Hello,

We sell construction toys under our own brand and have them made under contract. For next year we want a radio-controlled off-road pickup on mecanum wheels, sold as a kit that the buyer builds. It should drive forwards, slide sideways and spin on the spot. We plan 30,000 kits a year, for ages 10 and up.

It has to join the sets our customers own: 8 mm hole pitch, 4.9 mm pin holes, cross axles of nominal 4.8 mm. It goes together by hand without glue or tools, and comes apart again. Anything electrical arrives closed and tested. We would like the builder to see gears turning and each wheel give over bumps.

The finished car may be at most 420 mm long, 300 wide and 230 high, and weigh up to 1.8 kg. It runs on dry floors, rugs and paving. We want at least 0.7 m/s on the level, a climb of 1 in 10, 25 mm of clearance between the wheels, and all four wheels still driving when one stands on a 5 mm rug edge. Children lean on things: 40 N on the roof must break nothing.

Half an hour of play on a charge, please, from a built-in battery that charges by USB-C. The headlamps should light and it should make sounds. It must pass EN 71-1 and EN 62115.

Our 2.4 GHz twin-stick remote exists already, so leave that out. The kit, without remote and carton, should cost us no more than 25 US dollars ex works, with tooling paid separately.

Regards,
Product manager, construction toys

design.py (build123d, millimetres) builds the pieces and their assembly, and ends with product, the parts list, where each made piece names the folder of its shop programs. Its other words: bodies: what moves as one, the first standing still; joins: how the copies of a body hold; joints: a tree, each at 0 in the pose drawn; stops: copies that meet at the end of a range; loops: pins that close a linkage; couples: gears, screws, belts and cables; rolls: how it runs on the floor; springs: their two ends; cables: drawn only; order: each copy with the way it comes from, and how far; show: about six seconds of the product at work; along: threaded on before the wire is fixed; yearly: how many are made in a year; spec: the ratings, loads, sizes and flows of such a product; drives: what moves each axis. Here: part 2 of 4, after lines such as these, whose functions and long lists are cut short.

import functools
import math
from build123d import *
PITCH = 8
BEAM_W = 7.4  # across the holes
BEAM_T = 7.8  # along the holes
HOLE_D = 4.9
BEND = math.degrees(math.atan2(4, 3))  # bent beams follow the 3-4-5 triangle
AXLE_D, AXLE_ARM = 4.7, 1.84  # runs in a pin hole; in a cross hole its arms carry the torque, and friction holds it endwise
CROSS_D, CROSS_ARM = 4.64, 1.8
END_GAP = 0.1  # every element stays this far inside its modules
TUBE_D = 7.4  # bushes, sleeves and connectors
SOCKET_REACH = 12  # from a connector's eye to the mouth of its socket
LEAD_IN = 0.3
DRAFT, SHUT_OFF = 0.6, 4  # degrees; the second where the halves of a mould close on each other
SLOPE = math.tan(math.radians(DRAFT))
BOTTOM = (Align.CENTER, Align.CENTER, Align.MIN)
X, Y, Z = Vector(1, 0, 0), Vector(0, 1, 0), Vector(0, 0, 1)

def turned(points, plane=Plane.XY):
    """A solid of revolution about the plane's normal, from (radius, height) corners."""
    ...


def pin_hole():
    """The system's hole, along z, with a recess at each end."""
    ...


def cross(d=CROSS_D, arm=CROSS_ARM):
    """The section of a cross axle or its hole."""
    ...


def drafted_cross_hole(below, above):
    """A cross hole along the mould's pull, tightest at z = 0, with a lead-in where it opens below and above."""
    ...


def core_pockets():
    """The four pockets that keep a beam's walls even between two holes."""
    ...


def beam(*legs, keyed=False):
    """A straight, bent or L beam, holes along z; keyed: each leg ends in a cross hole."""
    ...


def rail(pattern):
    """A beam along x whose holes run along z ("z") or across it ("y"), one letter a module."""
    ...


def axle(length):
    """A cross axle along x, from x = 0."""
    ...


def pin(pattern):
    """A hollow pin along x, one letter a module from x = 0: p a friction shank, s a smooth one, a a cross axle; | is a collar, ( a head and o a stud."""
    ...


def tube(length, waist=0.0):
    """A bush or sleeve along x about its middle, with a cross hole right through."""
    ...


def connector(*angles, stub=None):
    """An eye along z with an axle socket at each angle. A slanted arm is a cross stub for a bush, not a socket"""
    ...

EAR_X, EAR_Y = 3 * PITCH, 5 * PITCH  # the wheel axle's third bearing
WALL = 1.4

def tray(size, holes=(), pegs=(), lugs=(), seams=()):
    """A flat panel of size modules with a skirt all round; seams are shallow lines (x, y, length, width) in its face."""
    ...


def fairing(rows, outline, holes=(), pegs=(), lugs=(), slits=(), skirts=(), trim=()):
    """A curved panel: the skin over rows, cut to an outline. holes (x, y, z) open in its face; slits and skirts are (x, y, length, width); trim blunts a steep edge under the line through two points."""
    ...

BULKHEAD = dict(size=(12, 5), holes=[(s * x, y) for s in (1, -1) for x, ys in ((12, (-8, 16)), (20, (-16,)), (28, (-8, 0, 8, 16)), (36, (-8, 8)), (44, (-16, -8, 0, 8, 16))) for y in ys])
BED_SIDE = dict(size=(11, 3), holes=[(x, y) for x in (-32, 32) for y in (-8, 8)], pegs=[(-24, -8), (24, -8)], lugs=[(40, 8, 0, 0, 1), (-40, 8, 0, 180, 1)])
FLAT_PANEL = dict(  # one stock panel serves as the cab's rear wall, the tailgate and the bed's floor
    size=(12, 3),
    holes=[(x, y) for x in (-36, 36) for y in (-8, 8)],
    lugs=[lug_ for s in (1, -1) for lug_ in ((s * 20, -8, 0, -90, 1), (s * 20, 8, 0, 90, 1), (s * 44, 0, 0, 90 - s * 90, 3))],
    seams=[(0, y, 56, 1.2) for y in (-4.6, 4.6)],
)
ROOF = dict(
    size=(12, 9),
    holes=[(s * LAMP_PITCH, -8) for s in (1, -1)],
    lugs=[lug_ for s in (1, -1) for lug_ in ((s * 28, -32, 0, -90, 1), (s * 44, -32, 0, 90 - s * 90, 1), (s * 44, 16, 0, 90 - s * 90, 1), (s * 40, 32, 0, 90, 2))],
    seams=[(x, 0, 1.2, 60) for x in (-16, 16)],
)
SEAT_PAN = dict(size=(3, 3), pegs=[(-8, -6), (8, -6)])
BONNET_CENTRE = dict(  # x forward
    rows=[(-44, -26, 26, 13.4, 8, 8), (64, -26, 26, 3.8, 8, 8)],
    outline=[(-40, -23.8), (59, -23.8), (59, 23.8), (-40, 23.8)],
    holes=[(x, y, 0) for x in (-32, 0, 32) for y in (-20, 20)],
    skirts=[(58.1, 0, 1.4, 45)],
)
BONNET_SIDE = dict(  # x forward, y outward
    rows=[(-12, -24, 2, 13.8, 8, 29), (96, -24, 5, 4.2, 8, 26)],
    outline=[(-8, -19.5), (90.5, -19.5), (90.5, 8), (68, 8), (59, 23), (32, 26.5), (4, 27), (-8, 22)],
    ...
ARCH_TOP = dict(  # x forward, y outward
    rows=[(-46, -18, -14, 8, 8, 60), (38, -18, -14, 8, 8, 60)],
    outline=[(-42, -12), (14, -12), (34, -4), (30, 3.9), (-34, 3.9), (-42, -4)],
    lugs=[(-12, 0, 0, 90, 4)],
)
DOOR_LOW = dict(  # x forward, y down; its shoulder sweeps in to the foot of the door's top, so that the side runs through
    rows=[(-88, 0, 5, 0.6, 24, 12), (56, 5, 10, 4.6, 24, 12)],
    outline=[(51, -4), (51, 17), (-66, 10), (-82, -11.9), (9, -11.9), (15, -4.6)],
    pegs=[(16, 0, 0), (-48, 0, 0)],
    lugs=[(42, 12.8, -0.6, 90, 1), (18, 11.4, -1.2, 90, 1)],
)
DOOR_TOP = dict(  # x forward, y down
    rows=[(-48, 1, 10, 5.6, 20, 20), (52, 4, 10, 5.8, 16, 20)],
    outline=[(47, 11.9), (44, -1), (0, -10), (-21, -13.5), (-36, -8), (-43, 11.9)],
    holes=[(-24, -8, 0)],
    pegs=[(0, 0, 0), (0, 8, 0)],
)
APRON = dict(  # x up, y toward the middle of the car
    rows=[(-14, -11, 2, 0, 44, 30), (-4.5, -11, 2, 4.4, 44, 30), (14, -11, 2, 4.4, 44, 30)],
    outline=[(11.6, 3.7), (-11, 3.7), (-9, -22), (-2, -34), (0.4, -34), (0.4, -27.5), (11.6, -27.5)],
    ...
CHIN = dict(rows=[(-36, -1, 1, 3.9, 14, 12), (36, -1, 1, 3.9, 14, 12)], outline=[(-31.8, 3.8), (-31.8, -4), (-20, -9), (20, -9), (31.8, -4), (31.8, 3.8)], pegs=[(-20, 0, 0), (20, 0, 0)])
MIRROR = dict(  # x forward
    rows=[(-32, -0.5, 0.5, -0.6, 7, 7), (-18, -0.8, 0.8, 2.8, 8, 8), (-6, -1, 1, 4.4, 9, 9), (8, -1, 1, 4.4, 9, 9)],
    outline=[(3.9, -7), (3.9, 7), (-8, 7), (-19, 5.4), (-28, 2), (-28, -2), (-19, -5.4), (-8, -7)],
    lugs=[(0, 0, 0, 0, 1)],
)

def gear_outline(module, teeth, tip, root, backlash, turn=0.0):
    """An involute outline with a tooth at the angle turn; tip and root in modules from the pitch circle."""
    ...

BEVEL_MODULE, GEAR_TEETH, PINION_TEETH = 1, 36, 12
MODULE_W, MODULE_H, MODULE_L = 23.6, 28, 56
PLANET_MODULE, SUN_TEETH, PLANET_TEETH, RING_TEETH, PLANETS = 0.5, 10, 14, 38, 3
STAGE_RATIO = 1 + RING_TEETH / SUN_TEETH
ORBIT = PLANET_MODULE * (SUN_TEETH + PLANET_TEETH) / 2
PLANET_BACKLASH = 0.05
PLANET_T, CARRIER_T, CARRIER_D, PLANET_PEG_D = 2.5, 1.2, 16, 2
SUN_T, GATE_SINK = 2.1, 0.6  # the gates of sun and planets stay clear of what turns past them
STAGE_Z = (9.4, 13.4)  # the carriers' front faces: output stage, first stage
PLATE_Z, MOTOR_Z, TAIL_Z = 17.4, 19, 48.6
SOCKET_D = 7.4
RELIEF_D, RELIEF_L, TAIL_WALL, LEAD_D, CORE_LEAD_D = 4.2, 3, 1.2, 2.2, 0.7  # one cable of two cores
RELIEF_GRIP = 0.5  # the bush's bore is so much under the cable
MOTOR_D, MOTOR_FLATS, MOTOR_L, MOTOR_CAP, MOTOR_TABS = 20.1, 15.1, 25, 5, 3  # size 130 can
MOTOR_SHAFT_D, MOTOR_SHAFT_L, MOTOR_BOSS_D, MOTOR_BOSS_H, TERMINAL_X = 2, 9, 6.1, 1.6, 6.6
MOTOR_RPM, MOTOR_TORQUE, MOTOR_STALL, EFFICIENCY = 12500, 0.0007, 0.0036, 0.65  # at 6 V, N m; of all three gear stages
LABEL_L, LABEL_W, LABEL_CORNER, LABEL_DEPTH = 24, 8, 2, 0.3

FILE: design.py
def make_lead_relief():
    """A soft bush that snaps into the case's tail and grips the cable; z = 0 is the wall's outer face."""
    neck, bore, flange = RELIEF_D / 2, (LEAD_D - RELIEF_GRIP) / 2, -TAIL_WALL - 1
    mouth = [(LEAD_D / 2 + 0.6, RELIEF_L), (LEAD_D / 2, RELIEF_L), (bore, RELIEF_L - 2 * LEAD_IN)]
    return turned([(bore, flange), (neck + 0.6, flange), (neck + 0.6, -TAIL_WALL), (neck, -TAIL_WALL), (neck, 0), (neck + 0.4, 0), *mouth])


def carrier(z):
    """A disc with the pegs of three planets."""
    with BuildPart() as part:
        with Locations((0, 0, z)):
            Cylinder(CARRIER_D / 2, CARRIER_T, align=BOTTOM)
            with PolarLocations(ORBIT, PLANETS):
                Cylinder(PLANET_PEG_D / 2 - 0.05, CARRIER_T + PLANET_T + 0.1, align=BOTTOM)
    return part.part


def sun(z, length):
    return extrude(Plane.XY.offset(z) * gear_outline(PLANET_MODULE, SUN_TEETH, 0.9, 1.1, PLANET_BACKLASH, 180 / SUN_TEETH), length)


def make_output_carrier():
    """The last carrier and the orange cross socket."""
    z = STAGE_Z[0]
    with BuildPart() as part:
        add(carrier(z))
        with Locations((0, 0, END_GAP)):
            Cone(SOCKET_D / 2, SOCKET_D / 2 + SLOPE * z, z, align=BOTTOM)
        with Locations((0, 0, PITCH - 1)):
            add(drafted_cross_hole(PITCH - 1, 0), mode=Mode.SUBTRACT)
        extrude(Plane.XY.offset(PITCH - 1) * cross(CROSS_D - 0.02, CROSS_ARM - 0.04), 1.1, mode=Mode.SUBTRACT)
        with Locations((0, 0, PITCH)):  # clears the end of the motor's shaft
            Cylinder(MOTOR_SHAFT_D / 2 + 0.15, PITCH, align=BOTTOM, mode=Mode.SUBTRACT)
    return part.part


def make_sun_carrier():
    """The first carrier with the second stage's sun; it runs on the motor's shaft."""
    z = STAGE_Z[1]
    with BuildPart() as part:
        add(carrier(z))
        add(sun(z, -PLANET_T - 0.1))
        Cylinder(MOTOR_SHAFT_D / 2 + 0.1, 2 * MODULE_L, mode=Mode.SUBTRACT)
    return part.part


def make_motor_sun():
    with BuildPart() as part:
        add(sun(0, SUN_T))
        Cylinder(MOTOR_SHAFT_D / 2 - 0.03, 2 * PLANET_T, mode=Mode.SUBTRACT)
    return part.part


def make_planet():
    with BuildPart() as part:
        extrude(gear_outline(PLANET_MODULE, PLANET_TEETH, 0.85, 1.15, PLANET_BACKLASH), PLANET_T)
        Cylinder(PLANET_PEG_D / 2 + 0.05, 2 * PLANET_T, mode=Mode.SUBTRACT)
        with Locations((0, 0, PLANET_T)):
            Cylinder(PLANET_MODULE * PLANET_TEETH / 2 - 1.2, 2 * GATE_SINK, mode=Mode.SUBTRACT)
    return part.part


def make_motor():
    """Brushed motor, size 130: its front on z = 0, the can toward -z."""
    top = Align.CENTER, Align.CENTER, Align.MAX
    with BuildPart() as part:
        for shrink, z, length in ((0, 0, MOTOR_L - MOTOR_CAP), (1, MOTOR_CAP - MOTOR_L, MOTOR_CAP)):
            with BuildSketch(Plane.XY.offset(z)):
                Circle((MOTOR_D - shrink) / 2)
                Rectangle(MOTOR_D + 1, MOTOR_FLATS - shrink, mode=Mode.INTERSECT)
            extrude(amount=-length)
        fillet(part.faces().sort_by(Axis.Z)[-1].edges(), 0.9)
        Cylinder(MOTOR_BOSS_D / 2, MOTOR_BOSS_H, align=BOTTOM)
        Cylinder(MOTOR_SHAFT_D / 2 + 0.02, 2 * MOTOR_BOSS_H + 2, mode=Mode.SUBTRACT)
        with Locations((0, 0, -MOTOR_L)):
            Cylinder(MOTOR_BOSS_D / 2, MOTOR_TABS / 2, align=top)
            with GridLocations(2 * TERMINAL_X, 0, 2, 1):
                Box(0.4, 2, MOTOR_TABS, align=top)
    return part.part


def make_motor_shaft():
    with BuildPart() as part:
        with Locations((0, 0, -MOTOR_BOSS_H - 0.9)):
            Cylinder(MOTOR_SHAFT_D / 2, MOTOR_SHAFT_L + MOTOR_BOSS_H + 0.9, align=BOTTOM)
        chamfer(part.edges().group_by(Axis.Z)[-1], 0.2)
    return part.part


# ---- Mecanum wheel: z outward along the axle, z = 0 in the middle of the rollers ----
WHEEL_R, ROLLERS, ROLLER_ANGLE = 50, 9, 45
ROLLER_ORBIT, ROLLER_L, ROLLER_SEAM = 40, 48, 0.9  # a roller clears its neighbours by 0.9 and the rim by 1.4
ROLLER_TURN, ROLLER_RECESS_D, ROLLER_RECESS = 20.5, 11, 0.5  # degrees of the wheel each way over which a roller bears
CORE_L, CORE_OD, CORE_FLANGE_D = 49, 9, 12
SPINDLE_L, LUG_T, LUG_R, ROLLER_FLOAT = 8 * PITCH, 4, BEAM_W / 2, 0.25  # the eyes stay 1.6 inside the tread
LUG_FACE = CORE_L / 2 + ROLLER_FLOAT + LUG_T  # along the spindle
LUG_HEEL, LUG_APEX, LUG_SHOULDER = (-6.5, 4.4), (-22.5, -6.6), (-1.7, -6.6)  # on the lug's face: outward, aside
LUG_TOP_L, FACET_T = 7.4, 2.7
RIM_R, RIM_HALF, RIM_WALL = 27.6, 19.6, 1.8
RING_Z, RING_SEAT_TOP, RING_SKIRT, RING_MOUTH = 11, 18.4, 29.4, 31.6
KEYS, KEY_W, KEY_H, KEY_L = 3, 3, 0.7, 2.4
SPOKES, SPOKE_W, SPOKE_T, WEB_R, WEB_T, WEB_Z = 6, 6.6, 3.4, 21, 2, 9.4
HUB_R, HUB_Z, HUB_BACK = 12, 5.8, -5
CAP_D, CAP_T = 9, 1.8
WHEEL_AXLE_L = 106.8  # from the cap to the end of the bush behind the frame


def rim_radius(z):
    """The rim's seat for a lug ring."""
    return RIM_R - SLOPE * abs(z)


def roller_frame(hand):
    """The first roller's middle; x along its spindle, y away from the wheel's axle."""
    lean = math.radians(ROLLER_ANGLE)
    along = Vector(0, hand * math.sin(lean), math.cos(lean))
    return Plane((ROLLER_ORBIT, 0, 0), along, along.cross(X))


def roller_point(turn):
    """(radius, distance along the spindle) at which a roller touches the floor when its wheel has turned so far."""
    t, lean = math.radians(turn), math.radians(ROLLER_ANGLE)
    side = ROLLER_ORBIT * math.tan(t)
    along = side / math.sin(lean)
    depth = WHEEL_R - ROLLER_ORBIT / math.cos(t)
    rise = math.sin(t) * math.sin(lean)
    return depth * math.sqrt(1 - rise**2), along + depth * rise


ROLLER_STRETCH = 0.1  # on the radius, 2.3 % of the core


def make_roller_half():
    """A solid soft half roller with a recess in its end; all rollers of a wheel sweep one cylinder."""
    start, end, recess = ROLLER_SEAM / 2, ROLLER_L / 2, ROLLER_RECESS_D / 2
    curve = [roller_point(turn) for turn in (1, 6, 11, 16, ROLLER_TURN)]
    bore = lambda z: CORE_OD / 2 - SLOPE * z - ROLLER_STRETCH
    nose, floor = (curve[-1][0] - 1, end), end - ROLLER_RECESS
    with BuildPart() as part:
        with BuildSketch(Plane.XZ):
            with BuildLine():
                Spline(*curve)
                RadiusArc(curve[-1], nose, -1.4)
                Polyline(nose, (recess, end), (recess - LEAD_IN, floor), (bore(floor), floor), (bore(start), start + 2 * LEAD_IN), (bore(start) + LEAD_IN, start), (curve[0][0], start), curve[0])
            make_face()
        revolve(axis=Axis.Z)
    return part.part


def make_roller_core():
    """The hard sleeve on which both halves sit."""
    end, flange = CORE_L / 2, ROLLER_SEAM / 2
    half = [(CORE_FLANGE_D / 2, flange), (CORE_OD / 2, flange), (CORE_OD / 2 - SLOPE * end, end), (HOLE_D / 2 + SLOPE * end, end)]
    return turned([*half, (HOLE_D / 2, 0), *[(r, -z) for r, z in half[::-1]]])


def dish(r):
    """Height of the cone on which the spokes lie."""
    return HUB_Z + (WEB_Z - HUB_Z) * (r - HUB_R) / (RIM_R - RIM_WALL - 0.5 - HUB_R)


def make_rim():
    """A deep six-spoked rim with six pin holes round its cross hole, and keys for the lug rings."""
    inner = lambda z: RIM_R - RIM_WALL - 0.5 + SLOPE * abs(z - WEB_Z)
    half = [(RIM_R + 0.7, RING_Z), (rim_radius(RING_Z), RING_Z), (rim_radius(RIM_HALF), RIM_HALF - LEAD_IN), (rim_radius(RIM_HALF) - LEAD_IN, RIM_HALF), (inner(RIM_HALF) + 0.5, RIM_HALF), (inner(RIM_HALF) + 0.4, RIM_HALF - 1.4)]
    web = [(inner(RIM_HALF), RIM_HALF - 1.4), (inner(WEB_Z), WEB_Z + WEB_T / 2), (WEB_R, dish(WEB_R) + WEB_T / 2), (WEB_R, dish(WEB_R) - WEB_T / 2), (inner(WEB_Z), WEB_Z - WEB_T / 2), (inner(-RIM_HALF), 1.4 - RIM_HALF)]
    face, back = HUB_Z + BEAM_T / 2, HUB_Z - BEAM_T / 2
    with BuildPart() as part:
        add(turned([(RIM_R + 0.95, 0), *half, *web, *[(r, -z) for r, z in half[::-1]]]))
        for way in (1, -1):
            with BuildSketch(Plane.XY.offset(way * RING_Z)):
                with PolarLocations(RIM_R - 0.3, KEYS):
                    Rectangle(2 * KEY_H, KEY_W)
            extrude(amount=way * KEY_L, taper=1)
        with PolarLocations(0, SPOKES):
            ConvexPolyhedron([(r, side * (SPOKE_W / 2 - abs(up) / 5), dish(r) + up) for r in (HUB_R - 1.2, RIM_R - RIM_WALL + 0.2) for side in (1, -1) for up in (-0.6, 0, SPOKE_T - 0.6)])
        add(turned([(0, HUB_BACK), (TUBE_D / 2 + 0.3, HUB_BACK), (TUBE_D / 2 + 0.4, back), (HUB_R - 0.1, back), (HUB_R + 0.1, HUB_Z), (HUB_R - 0.1, face), (0, face)]))
        with Locations((0, 0, HUB_Z)):
            add(drafted_cross_hole(HUB_Z - HUB_BACK, PITCH / 2), mode=Mode.SUBTRACT)
            with PolarLocations(PITCH, SPOKES):
                add(pin_hole(), mode=Mode.SUBTRACT)
    return part.part


def on_lug(out, aside, behind=0.0):
    """A point of the first right-hand lug, from the middle of its face."""
    return roller_frame(1).from_local_coords((LUG_FACE - behind, out, aside))


def lug_facets():
    """A lug's face, its flat top, and the slope down to the next lug."""
    heel, apex, shoulder = (on_lug(*p) for p in (LUG_HEEL, LUG_APEX, LUG_SHOULDER))
    next_heel, next_apex = (p.rotate(Axis.Z, -360 / ROLLERS) for p in (heel, apex))
    knee = shoulder - Y * LUG_TOP_L
    return [heel, apex, shoulder], [apex, next_apex, knee, shoulder], [next_apex, next_heel, knee]


def lug_hole_half(way, grow=0.0):
    """The two blades that form half of a spindle's cross hole from above (1) or below (-1). They draw straight, which bevels one side of each mouth"""
    tip, flank, lean = CROSS_D / 2 + grow, CROSS_ARM / 2 + grow, math.tan(math.radians(SHUT_OFF))
    blades = []
    for wide, high in ((flank - 0.02, tip), (tip, flank)):
        ends = ((high * (1 - lean) / (1 + lean), lean), (-tip, -lean))
        seat = [(on_lug(side * wide, way * high, LUG_T / 2 + way * reach), (Z - Y * tilt) * way + X * side * SLOPE) for side in (1, -1) for reach, tilt in ends]
        blades.append(ConvexPolyhedron([p + out * rise for p, out in seat for rise in (0, PITCH)], mode=Mode.PRIVATE).solid())
    return blades


def ring_mouth(grow=0.0):
    """The cone that opens outward from a lug ring's seat."""
    top = on_lug(*LUG_APEX).Z + 0.5
    return turned([(0, RING_SEAT_TOP - grow), (RIM_R + 0.9 + grow, RING_SEAT_TOP - grow), (RING_MOUTH + grow, top), (0, top)])


def make_right_lug_ring():
    """A crown of nine hollow, faceted lugs with cross holes; the same piece serves both sides of its wheel."""
    seat, top = lambda z: rim_radius(z) - 0.03, on_lug(*LUG_APEX).Z
    with BuildPart() as one:
        ConvexPolyhedron([q for facet in lug_facets() for p in facet for q in (p - Z * FACET_T / 2, Vector(p.X, p.Y, RING_Z))])
        add(turned([(RIM_R + 0.5, RING_SEAT_TOP - 1), (RING_SKIRT + 0.4, RING_SEAT_TOP - 1), (RING_MOUTH + 2, top), (RIM_R + 0.5, top)]), mode=Mode.INTERSECT)
        for facet in lug_facets():
            ConvexPolyhedron([p - Z * drop for p in facet for drop in (0, FACET_T)])
        with BuildSketch(Plane(on_lug(0, 0), X, roller_frame(1).x_dir)):
            with BuildLine():
                eye = CenterArc((0, 0), LUG_R, -65, 125)
                Polyline(eye @ 1, LUG_HEEL, (LUG_HEEL[0] - 1, LUG_HEEL[1] - 2), (LUG_HEEL[0] + 1, LUG_SHOULDER[1]), LUG_SHOULDER, eye @ 0)
            make_face()
        extrude(amount=-LUG_T)
        for blade in lug_hole_half(1) + lug_hole_half(-1):
            add(blade, mode=Mode.SUBTRACT)
    with BuildPart() as part:
        add(turned([(RIM_R - 2, RING_Z), (RING_SKIRT - 0.1, RING_Z), (RING_SKIRT, RING_SEAT_TOP - 3), (RING_SKIRT + 0.4, RING_SEAT_TOP - 1), (RING_SKIRT + 0.4, RING_SEAT_TOP + 0.2), (RIM_R - 2, RING_SEAT_TOP + 0.2)]))
        with PolarLocations(0, ROLLERS):
            add(one.part)
        add(ring_mouth(), mode=Mode.SUBTRACT)
        add(turned([(0, RING_Z), (seat(RING_Z), RING_Z), (seat(RING_SEAT_TOP), RING_SEAT_TOP), (0, RING_SEAT_TOP)]), mode=Mode.SUBTRACT)
        with Locations((0, 0, RING_Z)), PolarLocations(RIM_R - 0.3, KEYS):
            Box(2 * KEY_H + 0.2, KEY_W + 0.1, KEY_L + 0.1, align=BOTTOM, mode=Mode.SUBTRACT)
    return part.part


def make_left_lug_ring():
    return mirror(make_right_lug_ring(), Plane.XZ)


def make_wheel_axle():
    """A steel cross axle along x whose head is the wheel's cap. A bush pressed on its end holds it; pulled off, that lets wheel and axle out."""
    r, end = AXLE_D / 2, WHEEL_AXLE_L
    with BuildPart() as part:
        extrude(Plane.YZ * cross(AXLE_D, AXLE_ARM), end)
        add(turned([(0, 0), (r + 0.2, 0), (r + 0.2, end - 0.8), (r - 0.6, end), (0, end)], Plane.YZ), mode=Mode.INTERSECT)
        add(turned([(0, 0), (CAP_D / 2, 0), (CAP_D / 2 - 0.1, LEAD_IN - CAP_T), (CAP_D / 2 - 0.4, -CAP_T), (0, -CAP_T)], Plane.YZ))
    return part.part


def make_spindle():
    """A cross axle of eight modules, keyed and gripped in both lugs."""
    return axle(SPINDLE_L)


# ---- Spring strut: x from each piece's own eye toward the other ----
STRUT_L = 48
BARREL_L, BARREL_D, BARREL_FLANGE = 34, 6.8, 21.5
ROD_D, ROD_L, ROD_FLANGE = 3.6, 35, 5
FLANGE_D, FLANGE_T = 10, 1.5
STOP_PIN_D, STOP_PIN_L, STOP_PIN_AT = 1.5, 6, 32.5  # from the rod's eye
BUMP, DROOP = 3.5, 3.5  # degrees of the arm, 4.4 each way at the wheel; a front wheel then clears its arch by 1.4
STRUT_LEVER = 64
SPRING_WIRE, SPRING_D, SPRING_COILS, SPRING_FREE = 0.7, 8.6, 10, 23  # 0.48 N/mm: 0.12 N m takes an arm to either stop, and its rated drive gives 0.07
SPRING_L = STRUT_L - BARREL_FLANGE - ROD_FLANGE - 2 * FLANGE_T
BUMP_TRAVEL, DROOP_TRAVEL = (STRUT_LEVER * math.radians(a) for a in (BUMP, DROOP))


def make_strut_barrel():
    r, seat, bore = BARREL_D / 2, BARREL_FLANGE + FLANGE_T, ROD_D / 2 + 0.1
    first, last = STRUT_L - STOP_PIN_AT - BUMP_TRAVEL - STOP_PIN_D, STRUT_L - STOP_PIN_AT + DROOP_TRAVEL + STOP_PIN_D / 2
    with BuildPart() as part:
        add(turned([(0, 2), (r, 2), (r, BARREL_FLANGE), (FLANGE_D / 2, BARREL_FLANGE + 0.1), (FLANGE_D / 2, seat - 0.1), (r, seat), (r, BARREL_L - LEAD_IN), (r - LEAD_IN, BARREL_L), (0, BARREL_L)], Plane.YZ))
        add(beam())
        add(pin_hole(), mode=Mode.SUBTRACT)
        add(turned([(0, 4.4), (bore, 4.4), (bore + SLOPE * (BARREL_L - 4.4), BARREL_L), (0, BARREL_L)], Plane.YZ), mode=Mode.SUBTRACT)
        with Locations(((first + last) / 2, 0, 0)):  # the stop pin runs in this slot
            Box(last - first, STOP_PIN_D + 0.3, 2 * BARREL_D, mode=Mode.SUBTRACT)
    return part.part


def make_strut_rod():
    """A steel pin across its end meets the end of the barrel's slot at full droop; the ribs that guide the spring end the bump."""
    r, seat = ROD_D / 2, ROD_FLANGE + FLANGE_T
    with BuildPart() as part:
        add(turned([(0, 2), (2.4, 2), (2.4, ROD_FLANGE), (FLANGE_D / 2, ROD_FLANGE + 0.1), (FLANGE_D / 2, seat - 0.1), (r, seat), (r, ROD_L - 0.5), (r - 0.5, ROD_L), (0, ROD_L)], Plane.YZ))
        extrude(Plane.YZ.offset(seat - 0.5) * cross(BARREL_D, AXLE_ARM), STRUT_L - BARREL_L - BUMP_TRAVEL - seat + 0.5)
        with Locations((STOP_PIN_AT, 0, 0)):
            Cylinder(STOP_PIN_D / 2 - 0.03, BARREL_D, mode=Mode.SUBTRACT)
        add(beam())
        add(pin_hole(), mode=Mode.SUBTRACT)
    return part.part


def make_stop_pin():
    """ISO 2338 1.5 x 6."""
    with BuildPart() as part:
        Cylinder(STOP_PIN_D / 2, STOP_PIN_L, align=BOTTOM)
        chamfer(part.edges().filter_by(GeomType.CIRCLE), 0.15)
    return part.part


def make_strut_spring():
    with BuildPart() as part:
        Cylinder(SPRING_D / 2, SPRING_L, align=BOTTOM)
        Cylinder(SPRING_D / 2 - SPRING_WIRE, SPRING_L, align=BOTTOM, mode=Mode.SUBTRACT)
    return part.part


BOX_L, BOX_W, BOX_H, BOX_WALL, BOX_CORNER = 79.6, 55.6, 31.8, 1.8, 2.5
BOX_LUG_X, BOX_LUG_Z, BOX_LUG_HOLES, BOX_LUG_END = 44, (6.5, 22.5), 3, 16  # a round end lies so far to each side
BOX_SEAM, BOX_LIP = BOX_LUG_Z[0] + BEAM_T / 2, 1.2  # the halves meet in a half lap
BOX_SCREWS = [(x, y) for x in (-34.5, 34.5) for y in (-22.5, 22.5)]
SCREW_D, SCREW_L, SCREW_HEAD_D, SCREW_HEAD_H, SCREW_PILOT = 2.2, 16, 4.2, 1.8, 1.7
BOARD_L, BOARD_W, BOARD_T, BOARD_Z, BOARD_HOLE = 75, 51, 1.6, 5.4, 2.4
BOARD_TOP = BOARD_Z + BOARD_T
POST_FLOOR, POST_D = 1.5, 7.4
JACK_W, JACK_H, JACK_L, JACK_MOUTH, JACK_PITCH = 8, 3.5, 5.5, 4.45, 13  # Molex PicoBlade, five poles, side entry; the mouth from its pins
JACK_ROOM, JACK_FLOAT = (6.4, 2.3, 3.6), 0.4  # for the plug's nose; the play of its neck in the slot
JACKS_X, JACK_ROW, JACK_Z = [n * JACK_PITCH for n in range(-2, 3)], 21.4, BOARD_TOP + JACK_H / 2
PLUG_W, PLUG_H, PLUG_L, PLUG_DROP, PLUG_NECK = 9, 7, 6, 1.4, (7, 2.5, 2.2)
PLUG_SLEEVE_D, PLUG_SLEEVE_L = 4.4, 3
CHARGE_X, SWITCH_X = 10, -10
BACK_WINDOWS = [(CHARGE_X, 12.8, BOARD_TOP + 1.6, 7), (SWITCH_X, 6, BOARD_TOP + 2.4, 4.6)]  # x, width, z, height; the first passes the moulding of a USB-C plug, 12.35 x 6.5
PACK_L, PACK_W, PACK_T, TAPE_T = 61, 42, 8.4, 0.5  # in its sleeve
TRAY_Z, TRAY_T, TRAY_WALL_H, TRAY_PLAY, TRAY_NOTCH, SPACER_D = BOARD_TOP + 6, 1.2, 5, 0.5, 34, 5.2  # the leads pass down through the notch
TRAY_TOP = TRAY_Z + TRAY_T
SPEAKER_D, SPEAKER_H, SPEAKER_X, SPEAKER_HOLE = 28, 5, 17, 1.7
SPEAKER_RINGS = ((0, 1), (5, 9), (9.6, 15))  # radius and number of sound holes
SPEAKER_Z = BOX_H - BOX_WALL - 1
PANEL_INSET, SEAM_W, SEAM_DEPTH = (2.5, 4.5), 0.7, 0.3  # the line along both ends of the top, and along its front
WIRES_X = 35.2
PACK_PADS, SENSE_PAD, SPEAKER_PADS = [(WIRES_X, 12.4), (WIRES_X, 7.6)], (WIRES_X, 2.8), [(WIRES_X, -9.6), (WIRES_X, -14.4)]  # plus first; the pack's thermistor


def box_section(inset=0.0):
    with BuildSketch() as section:
        RectangleRounded(BOX_L - 2 * inset, BOX_W - 2 * inset, max(BOX_CORNER - inset, 1.2))
    return section.sketch


def box_shell(low, widest, high):
    """The outside of a box part from low to high. At the height widest each end has a lug with three pin holes, between two round ends that are bored from outside."""
    reach = BOX_LUG_X + BEAM_T / 2
    with BuildPart() as lugs:
        with BuildSketch():
            Rectangle(2 * reach, BOX_W)
        extrude(amount=PITCH, both=True, taper=DRAFT)
        with BuildSketch(Plane.YZ):
            SlotCenterToCenter(2 * BOX_LUG_END, BEAM_T)
        extrude(amount=reach, both=True, mode=Mode.INTERSECT)
        with GridLocations(2 * BOX_LUG_X, PITCH, 2, BOX_LUG_HOLES):
            add(pin_hole(), mode=Mode.SUBTRACT)
        with GridLocations(2 * BOX_LUG_X, PITCH, 2, BOX_LUG_HOLES - 1):
            add(core_pockets(), rotation=(0, 0, 90), mode=Mode.SUBTRACT)
        bore = [(0, BOX_L / 2), (HOLE_D / 2, BOX_L / 2), (HOLE_D / 2 + SLOPE * BEAM_T, reach), (0, reach)]
        with PolarLocations(0, 2), GridLocations(0, 2 * BOX_LUG_END, 1, 2):
            add(turned(bore, Plane.YZ), mode=Mode.SUBTRACT)
    with BuildPart() as part:
        for end in (high, low):
            extrude(Plane.XY.offset(widest) * box_section(), end - widest, taper=DRAFT)
        fillet(part.edges().group_by(Axis.Z)[-1 if low else 0], 1)
        with Locations((0, 0, widest)):
            add(lugs.part)
    return part.part


def notch(x, side, width, z, reach):
    """A window in a long wall, from its edge at the height z to the seam and beyond."""
    with BuildPart() as window:
        with BuildSketch(Plane((x, side * BOX_W / 2, z))):
            Rectangle(width, 2 * BOX_WALL + 0.6)
        extrude(amount=reach, taper=-3)
    return window.part


def make_box_case():
    ceiling = BOX_H - BOX_WALL
    with BuildPart() as room:
        extrude(Plane.XY.offset(BOX_SEAM) * box_section(BOX_WALL), ceiling - BOX_SEAM, taper=DRAFT)
        fillet(room.edges().group_by(Axis.Z)[-1], BOX_WALL / 2)
        extrude(Plane.XY.offset(BOX_SEAM) * box_section(BOX_WALL / 2 + 0.05), BOX_LIP + END_GAP, taper=DRAFT)
    with BuildPart() as part:
        add(box_shell(BOX_SEAM, BOX_LUG_Z[1], BOX_H))
        with BuildSketch(Plane.XY.offset(BOX_H)):
            with Locations((0, PANEL_INSET[1] + SEAM_W)):
                Rectangle(BOX_L - 2 * PANEL_INSET[0], BOX_W + 2 * SEAM_W)
                Rectangle(BOX_L - 2 * PANEL_INSET[0] - 2 * SEAM_W, BOX_W, mode=Mode.SUBTRACT)
        extrude(amount=-SEAM_DEPTH, mode=Mode.SUBTRACT)
        add(room.part, mode=Mode.SUBTRACT)
        with Locations(*[(x, y, TRAY_TOP) for x, y in BOX_SCREWS]):
            Cone(2.1, 2.3, ceiling - TRAY_TOP, align=BOTTOM)
            Cone(SCREW_PILOT / 2 + 0.04, SCREW_PILOT / 2 - 0.06, 9, align=BOTTOM, mode=Mode.SUBTRACT)
        with Locations((SPEAKER_X, 0, SPEAKER_Z)):  # the speaker's seat and its centring wall
            r = SPEAKER_D / 2
            add(turned([(r - 2, 0), (r + 0.1, 0), (r + 0.1, -0.9), (r + 1.3, -0.9), (r + 1.3, 1), (r - 2, 1)]))
            for radius, count in SPEAKER_RINGS:
                with PolarLocations(radius, count):
                    Cylinder(SPEAKER_HOLE / 2, 4, align=BOTTOM, mode=Mode.SUBTRACT)
        for x, width, z, height in BACK_WINDOWS:
            add(notch(x, 1, width, z + height / 2, -height), mode=Mode.SUBTRACT)
    return part.part


def make_box_cover():
    """The tub that holds the board, on four corner posts and two ribs; the five flat slots are notches in its rim."""
    top = BOX_SEAM + BOX_LIP
    with BuildPart() as room:
        extrude(Plane.XY.offset(top) * box_section(BOX_WALL), BOX_WALL - top, taper=DRAFT)
        fillet(room.edges().group_by(Axis.Z)[0], BOX_WALL / 2)
        with BuildSketch(Plane.XY.offset(BOARD_Z)):
            for x, y in BOX_SCREWS:
                with Locations((x + math.copysign(POST_D / 2, x), y + math.copysign(POST_D / 2, y))):
                    RectangleRounded(2 * POST_D, 2 * POST_D, POST_D / 2)
            with GridLocations(0, BOARD_W, 1, 2):
                Rectangle(WALL, 4)
        extrude(amount=-BOARD_Z, taper=-DRAFT, mode=Mode.SUBTRACT)
    with BuildPart() as part:
        add(box_shell(0, BOX_LUG_Z[0], BOX_SEAM))
        extrude(Plane.XY.offset(BOX_SEAM) * box_section(BOX_WALL / 2 + 0.1), BOX_LIP, taper=DRAFT)
        add(room.part, mode=Mode.SUBTRACT)
        with Locations(*BOX_SCREWS):
            Cone(SCREW_HEAD_D / 2 + 0.3, SCREW_HEAD_D / 2 + 0.2, BOARD_Z - POST_FLOOR, align=BOTTOM, mode=Mode.SUBTRACT)
            Cylinder(BOARD_HOLE / 2, BOARD_Z, align=BOTTOM, mode=Mode.SUBTRACT)
        for x in JACKS_X:
            add(notch(x, -1, PLUG_NECK[0] + 2 * JACK_FLOAT, JACK_Z - PLUG_NECK[1] / 2 - JACK_FLOAT, PITCH), mode=Mode.SUBTRACT)
        for x, width, z, height in BACK_WINDOWS:
            add(notch(x, 1, width, z - height / 2, PITCH), mode=Mode.SUBTRACT)
    return part.part


def make_pack_tray():
    """Stands on the board by four spacers, and keeps the cells off its parts; z = 0 is the underside of its floor."""
    length, width = (2 * c + SPACER_D + 0.4 for c in BOX_SCREWS[-1])
    end, side = (size / 2 + TRAY_PLAY + TRAY_T / 2 for size in (PACK_L, PACK_W))
    with BuildPart() as part:
        with BuildSketch():
            RectangleRounded(length, width, SPACER_D / 2 + 0.2)
            with Locations((end + TRAY_T + PITCH / 2, 0)):
                RectangleRounded(PITCH, TRAY_NOTCH, 1, mode=Mode.SUBTRACT)
        extrude(amount=TRAY_T)
        with BuildSketch(Plane.XY.offset(TRAY_T)):
            with GridLocations(0, 2 * side, 1, 2):
                Rectangle(PACK_L - PITCH, TRAY_T)
            with Locations((-end, 0)):
                Rectangle(TRAY_T, TRAY_NOTCH)
            with Locations((end, -TRAY_NOTCH / 4)):
                Rectangle(TRAY_T, TRAY_NOTCH / 2)
        extrude(amount=TRAY_WALL_H, taper=1)
        fillet(part.faces().filter_by(Axis.Z).sort_by(Axis.Z)[1].inner_wires().edges(), TRAY_T / 2 - 0.1)
        with Locations(*[(x, y, BOARD_TOP - TRAY_Z) for x, y in BOX_SCREWS]):
            Cone(SPACER_D / 2 - 0.1, SPACER_D / 2, TRAY_Z - BOARD_TOP, align=BOTTOM)
            Cone(BOARD_HOLE / 2 + 0.1, BOARD_HOLE / 2, TRAY_TOP - BOARD_TOP, align=BOTTOM, mode=Mode.SUBTRACT)
    return part.part


def board_outline():
    with BuildSketch() as outline:
        RectangleRounded(BOARD_L, BOARD_W, 2)
        with Locations(*BOX_SCREWS):
            Circle(BOARD_HOLE / 2, mode=Mode.SUBTRACT)
    return outline.sketch


def make_main_board():
    with BuildPart() as part:
        extrude(board_outline(), BOARD_T)
    return part.part


def make_battery_pack():
    """Two 803040 pouch cells side by side in one sleeve, on foam tape."""
    with BuildPart() as part:
        with Locations((0, 0, TAPE_T)):
            Box(PACK_L, PACK_W, PACK_T, align=BOTTOM)
        fillet(part.edges().filter_by(Axis.Y), 2.4)
        Box(PACK_L - 10, PACK_W - 6, PACK_T / 2, align=BOTTOM)
    return part.part


def make_speaker():
    """Its rim's front on z = 0."""
    r = SPEAKER_D / 2
    return turned([(0, -1), (4.8, -2), (r - 2, -0.6), (r - 2, 0), (r, 0), (r, -1.1), (r - 2.3, -1.1), (r - 2.6, -3.1), (6.7, -3.1), (6.7, -SPEAKER_H), (0, -SPEAKER_H)])


def make_box_screw():
    r = SCREW_D / 2
    with BuildPart() as part:
        add(turned([(0, -SCREW_L), (0.2, -SCREW_L), (r, 1.8 - SCREW_L), (r, 0), (SCREW_HEAD_D / 2, 0), (SCREW_HEAD_D / 2, 1), (1.4, SCREW_HEAD_H), (0, SCREW_HEAD_H)]))
        with Locations((0, 0, SCREW_HEAD_H)), PolarLocations(0, 2, angular_range=180):
            Box(2.2, 0.5, 2, mode=Mode.SUBTRACT)
    return part.part


def plug_nose(key, play=0.0):
    """The section of a plug's nose with its key, or of the room for it."""
    wide, high, _ = JACK_ROOM
    with BuildSketch() as section:
        Rectangle(wide + play, high + play)
        Rectangle(3 + play, key, align=(Align.CENTER, Align.MIN))
    return section.sketch


def make_socket():
    """Molex 53048-0510: its mouth on z = 0, its body toward -z, the board toward -y."""
    with BuildPart() as part:
        Box(JACK_W, JACK_H, JACK_L, align=(Align.CENTER, Align.CENTER, Align.MAX))
        extrude(plug_nose(JACK_H / 2), -JACK_ROOM[2], mode=Mode.SUBTRACT)
    return part.part


def make_plug():
    """An angled, keyed plug with the nose of a Molex 51021-0500: its shoulder on z = 0, its grip outside the box, the cable leaving toward -y."""
    neck = PLUG_NECK[2]
    with BuildPart() as part:
        with Locations((0, -PLUG_DROP, neck)):
            Box(PLUG_W, PLUG_H, PLUG_L, align=BOTTOM)
        fillet(part.edges().filter_by(Axis.Z), 1.2)
        Box(*PLUG_NECK, align=BOTTOM)
        extrude(plug_nose(JACK_H / 2 - 0.3, 0.03), END_GAP - JACK_ROOM[2])
        with Locations(Location((0, -PLUG_DROP - PLUG_H / 2, neck + PLUG_L / 2), (90, 0, 0))):
            Cone(PLUG_SLEEVE_D / 2, PLUG_SLEEVE_D / 2 - 0.5, PLUG_SLEEVE_L, align=BOTTOM)
    return part.part


# ---- Splitter of the light set: x from its pin lug toward the lamps' leads ----
SPLITTER = [(5, -5), (22, -12), (30, -12), (30, 12), (22, 12), (5, 5)]
SPLITTER_SEAM, SPLITTER_SPIGOT, LAMP_LEAD_D = 2.5, 0.8, 1
SPLITTER_BOARD_Z = SPLITTER_SEAM - SPLITTER_SPIGOT - LAMP_LEAD_D - BOARD_T
PINCH_H, PINCH_W, PINCH_X, PINCH_INSET = 0.3, 1, 27.7, 1.7  # two ribs of the lid pinch the leads on the board, at the outlets and behind the inlet
SPLITTER_OUTLETS = (-8.1, -2.7, 2.7, 8.1)
SPLITTER_DIMPLES, SPLITTER_LABEL = [(x, side * y) for x, y in ((8.5, 3.4), (27, 9)) for side in (1, -1)], (24, 4, 14)  # the label's x, length and width
SPLITTER_INLET, INLET_ANGLE = Vector(12, -7.2), -112
INLET_WAY = X.rotate(Axis.Z, INLET_ANGLE)
INLET_PADS = {pole: SPLITTER_INLET - X * pole * 0.65 - INLET_WAY * depth for pole, depth in ((1, 4), (-1, 7.2))}  # plus, minus
LAMP_PADS = [{1: Vector(22.6, y + 0.55), -1: Vector(25.8, y - 0.55)} for y in SPLITTER_OUTLETS]


def splitter_outline(inset=0.0):
    with BuildSketch() as outline:
        with BuildLine():
            Polyline(*SPLITTER, close=True)
        make_face()
        if inset:
            offset(amount=-inset, kind=Kind.INTERSECTION)
    return outline.sketch


def make_splitter_base():
    floor = -BEAM_T / 2
    with BuildPart() as part:
        for reach in (floor, SPLITTER_SEAM):
            extrude(splitter_outline(), reach, dir=Z, taper=DRAFT)
        with Locations((4.4, 0, 0)):
            Box(2.4, 5, 4)
        add(beam())
        for inset, depth in ((WALL, SPLITTER_BOARD_Z), (WALL + 1, floor + WALL)):  # the board lies on the ledge between them
            extrude(Plane.XY.offset(SPLITTER_SEAM) * splitter_outline(inset), depth - SPLITTER_SEAM, dir=Z, taper=DRAFT, mode=Mode.SUBTRACT)
        with Locations((0, 0, SPLITTER_BOARD_Z + BOARD_T)), Locations(*[(SPLITTER[2][0], y) for y in SPLITTER_OUTLETS], Location(SPLITTER_INLET, (0, 0, INLET_ANGLE))):
            Box(4, 2.4 * LAMP_LEAD_D, BEAM_T, align=BOTTOM, mode=Mode.SUBTRACT)
    return part.part


def make_splitter_lid():
    with BuildPart() as part:
        extrude(Plane.XY.offset(SPLITTER_SEAM) * splitter_outline(), BEAM_T / 2 - SPLITTER_SEAM, dir=Z)
        extrude(Plane.XY.offset(SPLITTER_SEAM) * splitter_outline(WALL + 0.1), -SPLITTER_SPIGOT, dir=Z)
        with Locations((9.5, 0, SPLITTER_BOARD_Z + BOARD_T), (24, 0, SPLITTER_BOARD_Z + BOARD_T)):  # two pips hold the board down
            Cylinder(0.8, LAMP_LEAD_D, align=BOTTOM)
        with BuildSketch(Plane.XY.offset(SPLITTER_SEAM - SPLITTER_SPIGOT)):
            with Locations((PINCH_X, 0)):
                Rectangle(PINCH_W, 2 * SPLITTER_OUTLETS[-1] + 3 * LAMP_LEAD_D)
            with Locations(SPLITTER_INLET - INLET_WAY * PINCH_INSET):
                Rectangle(PINCH_W, 3 * LAMP_LEAD_D, rotation=INLET_ANGLE)
        extrude(amount=-PINCH_H, taper=20)
        with BuildSketch(Plane.XY.offset(BEAM_T / 2)):
            with Locations(*SPLITTER_DIMPLES):
                Circle(0.9)
            with Locations((SPLITTER_LABEL[0], 0)):
                RectangleRounded(*SPLITTER_LABEL[1:], 1)
        extrude(amount=-LABEL_DEPTH, mode=Mode.SUBTRACT)
    return part.part


def make_splitter_board():
    with BuildPart() as part:
        extrude(splitter_outline(WALL + 0.25), BOARD_T, dir=Z)
    return part.part


# ---- The layout: cells are counted in modules, across from the middle, back from the middle and up from the sills ----
SILL_Z = 90
WHEELBASE, TRACK = 240, 210
ARM_SLOPE = 90 - BEND
ARM_X, MODULE_AT = 36, 44  # middle of an arm
BRIDGE_J = 5  # modules from the middle to each bridge
SIDES = {1: "left", -1: "right"}
ENDS = {-1: "front", 1: "rear"}
WHEEL_TURNS = {(1, -1): 3, (-1, -1): 0, (1, 1): 1, (-1, 1): 0}  # quarter turns of each wheel on its axle
SEAT_LEAN, ELBOW = 12, 22.5  # the bull bar leans, and the bumper sweeps back, by one step of the angled connectors
BUSH_WAIST = 0.4
RAILS = {2: "yz", 4: "yzyz", 11: "yz" * 5 + "y", 14: "yz" * 7, 15: "yz" * 7 + "y"}
CROSS_RAIL = "zyzyyzzy" + "yzzyyzyz"

PIN_PATTERNS = {"Pin": "p|p", "Long pin": "p|pp", "Lock pin": "(pp", "Pivot pin": "s|pp", "Axle pin": "a|p", "Motor pin": "a|pp", "Long axle pin": "aa|p", "Stud": "op"}
PIN_PATTERNS |= {"Blue pin": PIN_PATTERNS["Pin"], "Grey pin": PIN_PATTERNS["Pin"], "Grey long pin": PIN_PATTERNS["Long pin"], "Blue stud": PIN_PATTERNS["Stud"]}


def cell(i, j, k):
    return Vector(i * PITCH, j * PITCH, SILL_Z + k * PITCH)


def at(origin, x_dir, z_dir):
    return Plane(origin, x_dir, z_dir).location


def flat(origin, x_dir, y_dir):
    return at(origin, x_dir, x_dir.cross(y_dir))


def xyz(v):
    return [round(c, 3) for c in v]


def make_axle_2():
    return axle(2 * PITCH)


def make_axle_4():
    return axle(4 * PITCH)


def make_axle_5():
    return axle(5 * PITCH)


def make_axle_6():
    return axle(6 * PITCH)


def make_axle_8():
    return axle(8 * PITCH)


def make_axle_pin():
    return pin(PIN_PATTERNS["Axle pin"])


def make_beam_1():
    return beam()


def make_beam_2():
    return beam((2, 0))


def make_beam_3():
    return beam((3, 0))


def make_beam_4():
    return beam((4, 0))


def make_beam_5():
    return beam((5, 0))


def make_beam_6():
    return beam((6, 0))


def make_beam_7():
    return beam((7, 0))


def make_beam_9():
    return beam((9, 0))


def make_beam_11():
    return beam((11, 0))


def make_beam_12():
    return beam((12, 0))


def make_beam_14():
    return beam((14, 0))


def make_beam_15():
    return beam((15, 0))


def make_beam_16():
    return beam((16, 0))


def make_bearing_beam():
    return beam((3, 0))


def make_bed_side():
    return tray(**BED_SIDE)


def make_bent_beam():
    return beam((4, 0), (4, 180 - BEND), keyed=True)


def make_bonnet_centre():
    return fairing(**BONNET_CENTRE)


def make_bulkhead():
    return tray(**BULKHEAD)


def make_bull_bar_elbow():
    return connector(0, stub=90 + ELBOW)


def make_bumper_connector():
    return connector(0, stub=180 - ELBOW)


def make_bush():
    return tube(PITCH, BUSH_WAIST)


def make_chin():
    return fairing(**CHIN)


def make_cross_rail():
    return rail(CROSS_RAIL)


def make_end_connector():
    return connector(0)


def make_flat_panel():
    return tray(**FLAT_PANEL)


def make_half_bush():
    return tube(PITCH / 2)


def make_l_beam_2x4():
    return beam((4, 0), (2, 90))


def make_l_beam_3x5():
    return beam((5, 0), (3, 90))


def make_left_apron():
    return fairing(**APRON)


def make_left_arch_top():
    return fairing(**ARCH_TOP)


def make_left_bonnet_side():
    return fairing(**BONNET_SIDE)


def make_left_door():
    return fairing(**DOOR_LOW)


def make_left_door_top():
    return fairing(**DOOR_TOP)


def make_lock_pin():
    return pin(PIN_PATTERNS["Lock pin"])


def make_long_axle_pin():
    return pin(PIN_PATTERNS["Long axle pin"])


def make_long_pin():
    return pin(PIN_PATTERNS["Long pin"])


def make_mirror():
    return fairing(**MIRROR)


def make_motor_pin():
    return pin(PIN_PATTERNS["Motor pin"])


def make_pin():
    return pin(PIN_PATTERNS["Pin"])


def make_pinion_shaft():
    return axle(5 * PITCH)


def make_pivot_pin():
    return pin(PIN_PATTERNS["Pivot pin"])


def make_plain_bush():
    return tube(PITCH)


def make_rail_2():
    return rail(RAILS[2])


def make_rail_4():
    return rail(RAILS[4])


def make_rail_11():
    return rail(RAILS[11])


def make_rail_14():
    return rail(RAILS[14])


def make_rail_15():
    return rail(RAILS[15])


def make_right_apron():
    return mirror(make_left_apron(), Plane.XZ)


def make_right_arch_top():
    return mirror(make_left_arch_top(), Plane.XZ)


def make_right_bonnet_side():
    return mirror(make_left_bonnet_side(), Plane.XZ)


def make_right_door():
    return mirror(make_left_door(), Plane.XZ)


def make_right_door_top():
    return mirror(make_left_door_top(), Plane.XZ)


def make_roof():
    return tray(**ROOF)


def make_seat_pan():
    return tray(**SEAT_PAN)


def make_sleeve():
    return tube(2 * PITCH)


def make_square_elbow():
    return connector(0, 90)


def make_straight_connector():
    return connector(0, 180)


def make_stud():
    return pin(PIN_PATTERNS["Stud"])


class Booklet:
    """The building steps: where each copy lies, the body that carries it and the way it comes."""

    def __init__(self):
        self.places, self.where, self.bodies, self.joins = {}, {}, {"frame": []}, []
        self.order, self.open, self.groups = [], [], 0
        self.body = "frame"

    def way_in(self, names, way):
        """way: the side it comes from, or a list of moves from its place outward."""
        step = {"put": names}
        if isinstance(way, list):
            step["path"] = [xyz(move) for move in way]
        elif way is not None:
            step.update({"from": xyz(way.normalized()), "travel": round(way.length, 1) if way.length > 2 else 40})
        (self.open[-1]["steps"] if self.open else self.order).append(step)

    def copy(self, piece, place, body=None):
        self.places.setdefault(piece, []).append(place)
        name = f"{piece}-{len(self.places[piece])}"
        self.where[name] = place
        self.bodies.setdefault(body or self.body, []).append(name)
        return name

    def put(self, piece, place, way=None, body=None):
        name = self.copy(piece, place, body)
        self.way_in([name], way)
        return name

    def pins(self, piece, way, *seats, up=None, reverse=False):
        """Pins that are pushed in from the side way until their last shank (reverse: their first) sits in a seat."""
        up = up or (Z if abs(way.Z) < 0.01 else X if abs(way.X) < 0.01 else way.cross(Z))
        length = PITCH * sum(c in "psa" for c in PIN_PATTERNS[piece])
        names = [self.copy(piece, at(seat - way * PITCH / 2, way, up) if reverse else at(seat + way * (length - PITCH / 2), -way, up)) for seat in seats]
        self.way_in(names, way * (length + 1))
        return names

    def fit(self, piece, place, way, *holes, pin="Pin"):
        """Puts pins behind the piece's holes, then pushes the piece on."""
        if holes:
            self.pins(pin, way, *[hole - way * PITCH for hole in holes])
        return self.put(piece, place, way * 20)

    def begin(self, name):
        self.groups += 1
        self.open.append({"group": f"{name} {self.groups}", "steps": []})

    def end(self, way=None):
        group = self.open.pop()
        (self.open[-1]["steps"] if self.open else self.order).append(group)
        self.way_in(["@" + group["group"]], way)

    def thread(self, start, along, up, *pieces):
        """Slides bushes and sleeves on to an axle that points along, beginning at start."""
        for piece in pieces:
            length = {"sleeve": 16, "half bush": 4, "bush": 8, "plain bush": 8}[piece.split(" ", 1)[1]]
            self.put(piece, at(start + along * length / 2, along, up), along * 100)
            start += along * length

    def link(self, a, b, eye, axle_modules, sleeves=(), colour="Black"):
        """Two end connectors with their eyes at a and b, on one axle."""
        along, gap = (b - a).normalized(), (b - a).length - axle_modules * PITCH
        self.put(f"{colour} end connector", at(a, along, eye))
        self.put(f"{colour} axle {axle_modules}", at(a + along * gap / 2, along, eye), along)
        self.thread(a + along * SOCKET_REACH, along, eye, *sleeves)
        self.put(f"{colour} end connector", at(b, -along, -eye), along)


kit = Booklet()
JOINTS, COUPLES, LOOPS, STOPS, SPRINGS, DRIVES, TYRES = [], [], [], [], [], [], {}
RATIO = STAGE_RATIO**2 * GEAR_TEETH / PINION_TEETH


def hinge(name, on, moves, point, axis, **more):
    JOINTS.append({"name": name, "type": "hinge", "on": on, "moves": moves, "at": xyz(point), "axis": xyz(axis), **more})


def arm_axes(e):
    """An arm's axle centre, its direction up toward the pivot, and the normal of its frame."""
    slope = math.radians(ARM_SLOPE)
    return Vector(0, e * WHEELBASE / 2, WHEEL_R), Vector(0, -e * math.cos(slope), math.sin(slope)), Vector(0, e * math.sin(slope), math.cos(slope))


def arm_point(s, e, x, a, n=0):
    centre, along, normal = arm_axes(e)
    return centre + X * s * x + along * a + normal * n


def build_motor_module(corner, place, along, turn):
    """Two planetary stages and the motor in their case; turn is the angle of the output socket."""
    arm, centre = f"{corner} arm", place.position
    kit.begin("motor module")
    nose = kit.put("Motor nose", place)
    carried, planets = [], []
    for stage, (piece, body) in enumerate((("Output carrier", f"{corner} output"), ("Sun carrier", f"{corner} first stage"))):
        carried.append(kit.put(piece, place * Rot(Z=turn), along, body))
        hinge(body, arm, body, centre, along)
        for n in range(PLANETS):
            angle, name = turn + 360 * n / PLANETS, f"{body} planet {n + 1}"
            seat = place * Rot(Z=angle) * Pos(ORBIT, 0, STAGE_Z[stage] + CARRIER_T + 0.05) * Rot(Z=-angle * RING_TEETH / PLANET_TEETH)
            planet = kit.put("Planet", seat, along, name)
            hinge(name, body, name, seat.position, along)
            COUPLES.append({"follows": name, "drive": body, "ratio": -RING_TEETH / PLANET_TEETH, "between": [planet, nose], "planet": True})
        planets.append(planet)
        turn *= STAGE_RATIO
    rotor, can = f"{corner} rotor", place * Pos(Z=MOTOR_Z) * Rot(Y=180)
    kit.begin("motor")
    motor, shaft = kit.copy("Motor", can), kit.copy("Motor shaft", can, rotor)
    kit.way_in([motor, shaft], None)
    plate = kit.put("Motor plate", place, -along)
    pinion = kit.put("Motor sun", place * Pos(Z=STAGE_Z[1] + CARRIER_T + 0.05) * Rot(Z=turn), -along, rotor)
    kit.end(along)
    kit.begin("case")
    case = kit.put("Motor case", place)
    kit.joins.append([kit.put("Lead relief", place * Pos(Z=TAIL_Z), -along), case, "snap"])
    kit.end(along)
    kit.joins += [[case, nose, "snap"], [shaft, pinion, "press"]]
    hinge(rotor, arm, rotor, centre, along)
    COUPLES.append({"follows": f"{corner} first stage", "drive": f"{corner} output", "ratio": STAGE_RATIO, "between": [carried[1], planets[0]], "planet": True})
    COUPLES.append({"follows": rotor, "drive": f"{corner} first stage", "ratio": STAGE_RATIO, "between": [pinion, planets[1]], "planet": True})
    DRIVES.append({"joint": f"{corner} wheel", "by": [motor, shaft], "rated": round(MOTOR_TORQUE * RATIO * EFFICIENCY, 3), "peak": round(MOTOR_STALL * RATIO * EFFICIENCY, 2), "speed": round(MOTOR_RPM * 6 / RATIO)})
    kit.end(along)


def build_strut(s, e, corner):
    low, high = arm_point(s, e, ARM_X - PITCH, 32, PITCH), cell(s * 3.5, e * 16, 3)
    up, barrel_body, rod_body = (high - low).normalized(), f"{corner} strut", f"{corner} strut rod"
    kit.begin("strut")
    rod = kit.put("Strut rod", at(low, up, X), None, rod_body)
    seat = low + up * (ROD_FLANGE + FLANGE_T)
    spring = kit.put("Strut spring", at(seat, X, up), up, rod_body)
    barrel = kit.put("Strut barrel", at(high, -up, X), up, barrel_body)
    stop = kit.put("Stop pin", at(low + up * STOP_PIN_AT - X * STOP_PIN_L / 2, up, X), X * 10, rod_body)
    kit.joins.append([stop, rod, "press"])
    kit.end([X * s * 16.2, up * 60])
    hinge(barrel_body, "frame", barrel_body, high, X)
    JOINTS.append({"name": rod_body, "type": "slide", "on": barrel_body, "moves": rod_body, "at": xyz(low), "axis": xyz(up), "range": [-DROOP_TRAVEL, BUMP_TRAVEL]})
    STOPS.extend({"joint": rod_body, "at": end, "between": [piece, barrel]} for end, piece in ((-DROOP_TRAVEL, stop), (BUMP_TRAVEL, rod)))
    LOOPS.append({"between": [rod_body, f"{corner} arm"], "at": xyz(low), "axis": xyz(X)})
    SPRINGS.append({"copy": spring, "from": [rod_body, xyz(seat)], "to": [barrel_body, xyz(seat + up * SPRING_L)]})


def build_corner(s, e):
    """A swing arm with its drive and strut, between its two chassis rails."""
    corner, out = f"{ENDS[e]} {SIDES[s]}", X * s
    arm, wheel, output = f"{corner} arm", f"{corner} wheel", f"{corner} output"
    _, along, normal = arm_axes(e)
    p = functools.partial(arm_point, s, e)
    inner, outer = ARM_X - 2 * PITCH, ARM_X + 2 * PITCH
    kit.begin("corner")
    kit.body = arm
    kit.put("Drive frame", at(p(ARM_X, -EAR_X), along, normal * s * e))
    for a in (-PITCH, PITCH):  # two beams double the frame's ear
        kit.fit("Black beam 4", at(p(outer, a, PITCH), out, normal), normal, p(outer, a, PITCH), p(ARM_X + EAR_Y, a, PITCH), pin="Blue pin")
    kit.body = wheel
    kit.begin("gear")
    gear = kit.put("Bevel gear", at(p(ARM_X + PITCH, 0), along, out))
    kit.pins("Blue stud", -out, p(ARM_X + PITCH, 0, PITCH), up=normal)
    kit.end(normal)
    build_wheel(s, e)
    kit.put("Black plain bush", at(p(inner - PITCH, 0), out, normal), -out * 10)  # grips the axle's end and bears on the frame
    kit.body = arm
    kit.put("Bearing beam", at(p(ARM_X - PITCH, 32), out, along), -normal)  # close behind the pinion, so that it can't climb out of mesh
    kit.pins("Motor pin", along, p(ARM_X - PITCH, 32), p(ARM_X + PITCH, 32), up=normal)
    pinion = kit.put("Bevel pinion", at(p(ARM_X, 0), X, along), [-out * 4, -normal * 30], output)
    kit.put("Pinion shaft", at(p(ARM_X, 12), along, normal), along * 45, output)
    build_motor_module(corner, at(p(ARM_X, MODULE_AT), X, along), along, 0)
    kit.pins("Long pin", normal, *[p(inner, a, -PITCH) for a in (-PITCH, PITCH)])
    for way in (-1, 1):  # a guard below the gears and one above
        kit.put("Gear guard", at(p(inner, 0, way * PITCH), along * way * s * e, normal * way), normal * way * 30)
    kit.fit("Rail 11", at(p(inner, 16, PITCH), along, normal), normal, p(inner, 24, PITCH), p(inner, 40, PITCH))
    kit.pins("Long axle pin", out, p(inner, 32, PITCH))
    build_strut(s, e, corner)
    kit.put("Black sleeve", at(p(ARM_X + PITCH / 2, 32, PITCH), out, Z), [out * 9, normal * 30])  # the outer rail keeps it on
    kit.pins("Long pin", normal, p(outer, 24), p(outer, 40), reverse=True)
    kit.put("Rail 4", at(p(outer, 48, PITCH), -along, normal), normal * 20)
    kit.begin("outer rail")  # it passes over the motor and leaves its labelled face open
    kit.put("Rail 11", at(p(outer, 16, 2 * PITCH), along, normal))
    kit.fit("Rail 2", at(p(outer, 96, PITCH), -along, normal), -normal, p(outer, 88, PITCH))
    kit.end(normal * 20)
    for x, way in ((inner, -out), (outer, out)):
        kit.pins("Lock pin", way, p(x, 48, PITCH) - way * PITCH)
        kit.pins("Pivot pin", way, p(x, 96, PITCH) - way * PITCH)
    kit.body = "frame"
    kit.begin("inner rail")
    kit.put("Rail 14", at(cell(s * 1.5, e * 4, 3), Y * e, Z))
    if e < 0:
        kit.fit("Black beam 3", at(cell(s * 2.5, -14, 3), -Y, X), out, cell(s * 2.5, -14, 3))
    else:  # this one reaches back to the bumper
        kit.fit("Rail 14", at(cell(s * 2.5, 10, 3), Y, Z), out, cell(s * 2.5, 12, 3), cell(s * 2.5, 14, 3))
    kit.pins("Pivot pin", out, cell(s * 1.5, e * 16, 3))
    kit.end(-out)
    kit.put("Rail 14", at(cell(s * 7.5, e * 4, 3), Y * e, Z), out)
    kit.end(-Z * 60)
    hinge(arm, "frame", arm, cell(s * 4.5, e * 6, 3), X * e, range=[-DROOP, BUMP], holds_by="load", lifted=True)
    hinge(wheel, arm, wheel, p(TRACK / 2, 0), X)
    COUPLES.append({"follows": output, "drive": wheel, "ratio": -s * GEAR_TEETH / PINION_TEETH, "between": [pinion, gear]})


def build_wheel(s, e):
    """A wheel on its axle, pushed through the arm's three bearings and the gear."""
    corner, out, hand = f"{ENDS[e]} {SIDES[s]}", X * s, -s * e
    wheel, (_, along, normal) = f"{corner} wheel", arm_axes(e)
    place = at(arm_point(s, e, TRACK / 2, 0), along, out) * Rot(Z=90 * WHEEL_TURNS[s, e])
    kit.begin("wheel")
    rim = kit.put("Rim", place)
    for turn, way in ((0, out), (180, -out)):
        ring = kit.put(f"{'Right' if hand > 0 else 'Left'}-hand lug ring", place * Rot(X=turn), way)
        kit.joins.append([rim, ring, "press"])  # keys and slanted spindles lock it there
    TYRES[wheel] = []
    for n in range(ROLLERS):
        seat, roller = Plane(place * Rot(Z=360 * n / ROLLERS) * roller_frame(hand).location), f"{corner} roller {n + 1}"
        kit.begin("roller")
        core = kit.put("Roller core", at(seat.origin, seat.y_dir, seat.x_dir), None, roller)
        for way in (seat.x_dir, -seat.x_dir):
            TYRES[wheel].append(kit.put("Roller half", at(seat.origin, seat.y_dir, way), way, roller))
            kit.joins.append([core, TYRES[wheel][-1], "press"])
        kit.end(seat.y_dir)
        kit.put("Spindle", seat.location * Pos(-SPINDLE_L / 2), seat.x_dir * (SPINDLE_L + 2))
        hinge(roller, wheel, roller, seat.origin, seat.x_dir)
    kit.pins("Stud", out, *[(place * Rot(Z=360 * n / SPOKES) * Pos(PITCH, 0, HUB_Z)).position for n in range(SPOKES)])
    kit.put("Wheel axle", at(arm_point(s, e, TRACK / 2 + HUB_Z + BEAM_T / 2 + END_GAP, 0), -out, normal), out * 115)
    kit.thread(arm_point(s, e, TRACK / 2 + HUB_BACK, 0), -out, normal, "Black half bush", "Black sleeve")
    kit.end(out * 75)


def across(piece, modules, j, k, way, *columns):
    """A member right across the car, pinned at these columns on both sides."""
    return kit.fit(piece, at(cell((1 - modules) / 2, j, k), X, Z), way, *[cell(s * i, j, k) for i in columns for s in SIDES])


def build_bridge(e):
    """Two cross members that stand on the splices beside a pair of pivots; the front bridge is the dashboard."""
    kit.pins("Long pin", Z, *[cell(s * 7.5, e * BRIDGE_J, 3) for s in SIDES])
    across("Black beam 16", 16, e * BRIDGE_J, 5, Z)
    across("Cross rail", 16, e * BRIDGE_J, 6, Z, 5.5)


def build_rail_hanger(s, e):
    """An overhung wheel pulls its arm's inner rail down; this link hangs that rail on the bridge, by two pins in shear."""
    foot, head = (cell(s * 0.5, e * (BRIDGE_J - 1), k) for k in (3, 6))
    kit.fit("Rail 4", at(foot, Z, Y), -Y * e, head)
    kit.pins("Lock pin", X * s, foot)


def build_chassis():
    """Four corners, tied by cross beams, two splices and two bridges."""
    kit.put("Black beam 16", at(cell(-7.5, -9, 4), X, Z))
    for s in SIDES:
        kit.pins("Pin", -Z, cell(s * 1.5, -9, 4), cell(s * 7.5, -9, 4))
        build_corner(s, -1)
    across("Black beam 16", 16, -15, 4, Z, 1.5, 7.5)
    kit.pins("Long pin", Z, cell(-7.5, -17, 2), cell(7.5, -17, 2))
    across("Cross rail", 16, -17, 4, Z, 1.5)
    across("Cross rail", 16, -17, 2, -Z)
    for s in SIDES:
        kit.fit("Black beam 15", at(cell(s * 7.5, -7, 4), Y, Z), Z, cell(s * 7.5, -7, 4))
    build_bridge(-1)
    for s in SIDES:
        kit.pins("Pin", -Z, cell(s * 7.5, 7, 4))
        build_corner(s, 1)
    build_bridge(1)
    across("Black beam 16", 16, 9, 4, Z, 1.5, 7.5)
    for e in ENDS:
        for s in SIDES:
            build_rail_hanger(s, e)
    for j in (13, 17):
        kit.pins("Long pin", Z, cell(-7.5, j, 3), cell(7.5, j, 3), reverse=True)
        across("Black beam 16", 16, j, 4, Z, 1.5)
    kit.pins("Long pin", Z, cell(-2.5, 21, 3), cell(2.5, 21, 3), reverse=True)
    across("Black beam 16", 16, 21, 4, Z)
    across("Cross rail", 16, 23, 2, -Z, 2.5)
    kit.fit("Black beam 16", at(cell(-7.5, 24, 2), X, Y), Y, cell(-4.5, 24, 2), cell(4.5, 24, 2))


BOX_AT = cell(0, 0, 2) - Z * BOX_LUG_Z[1]
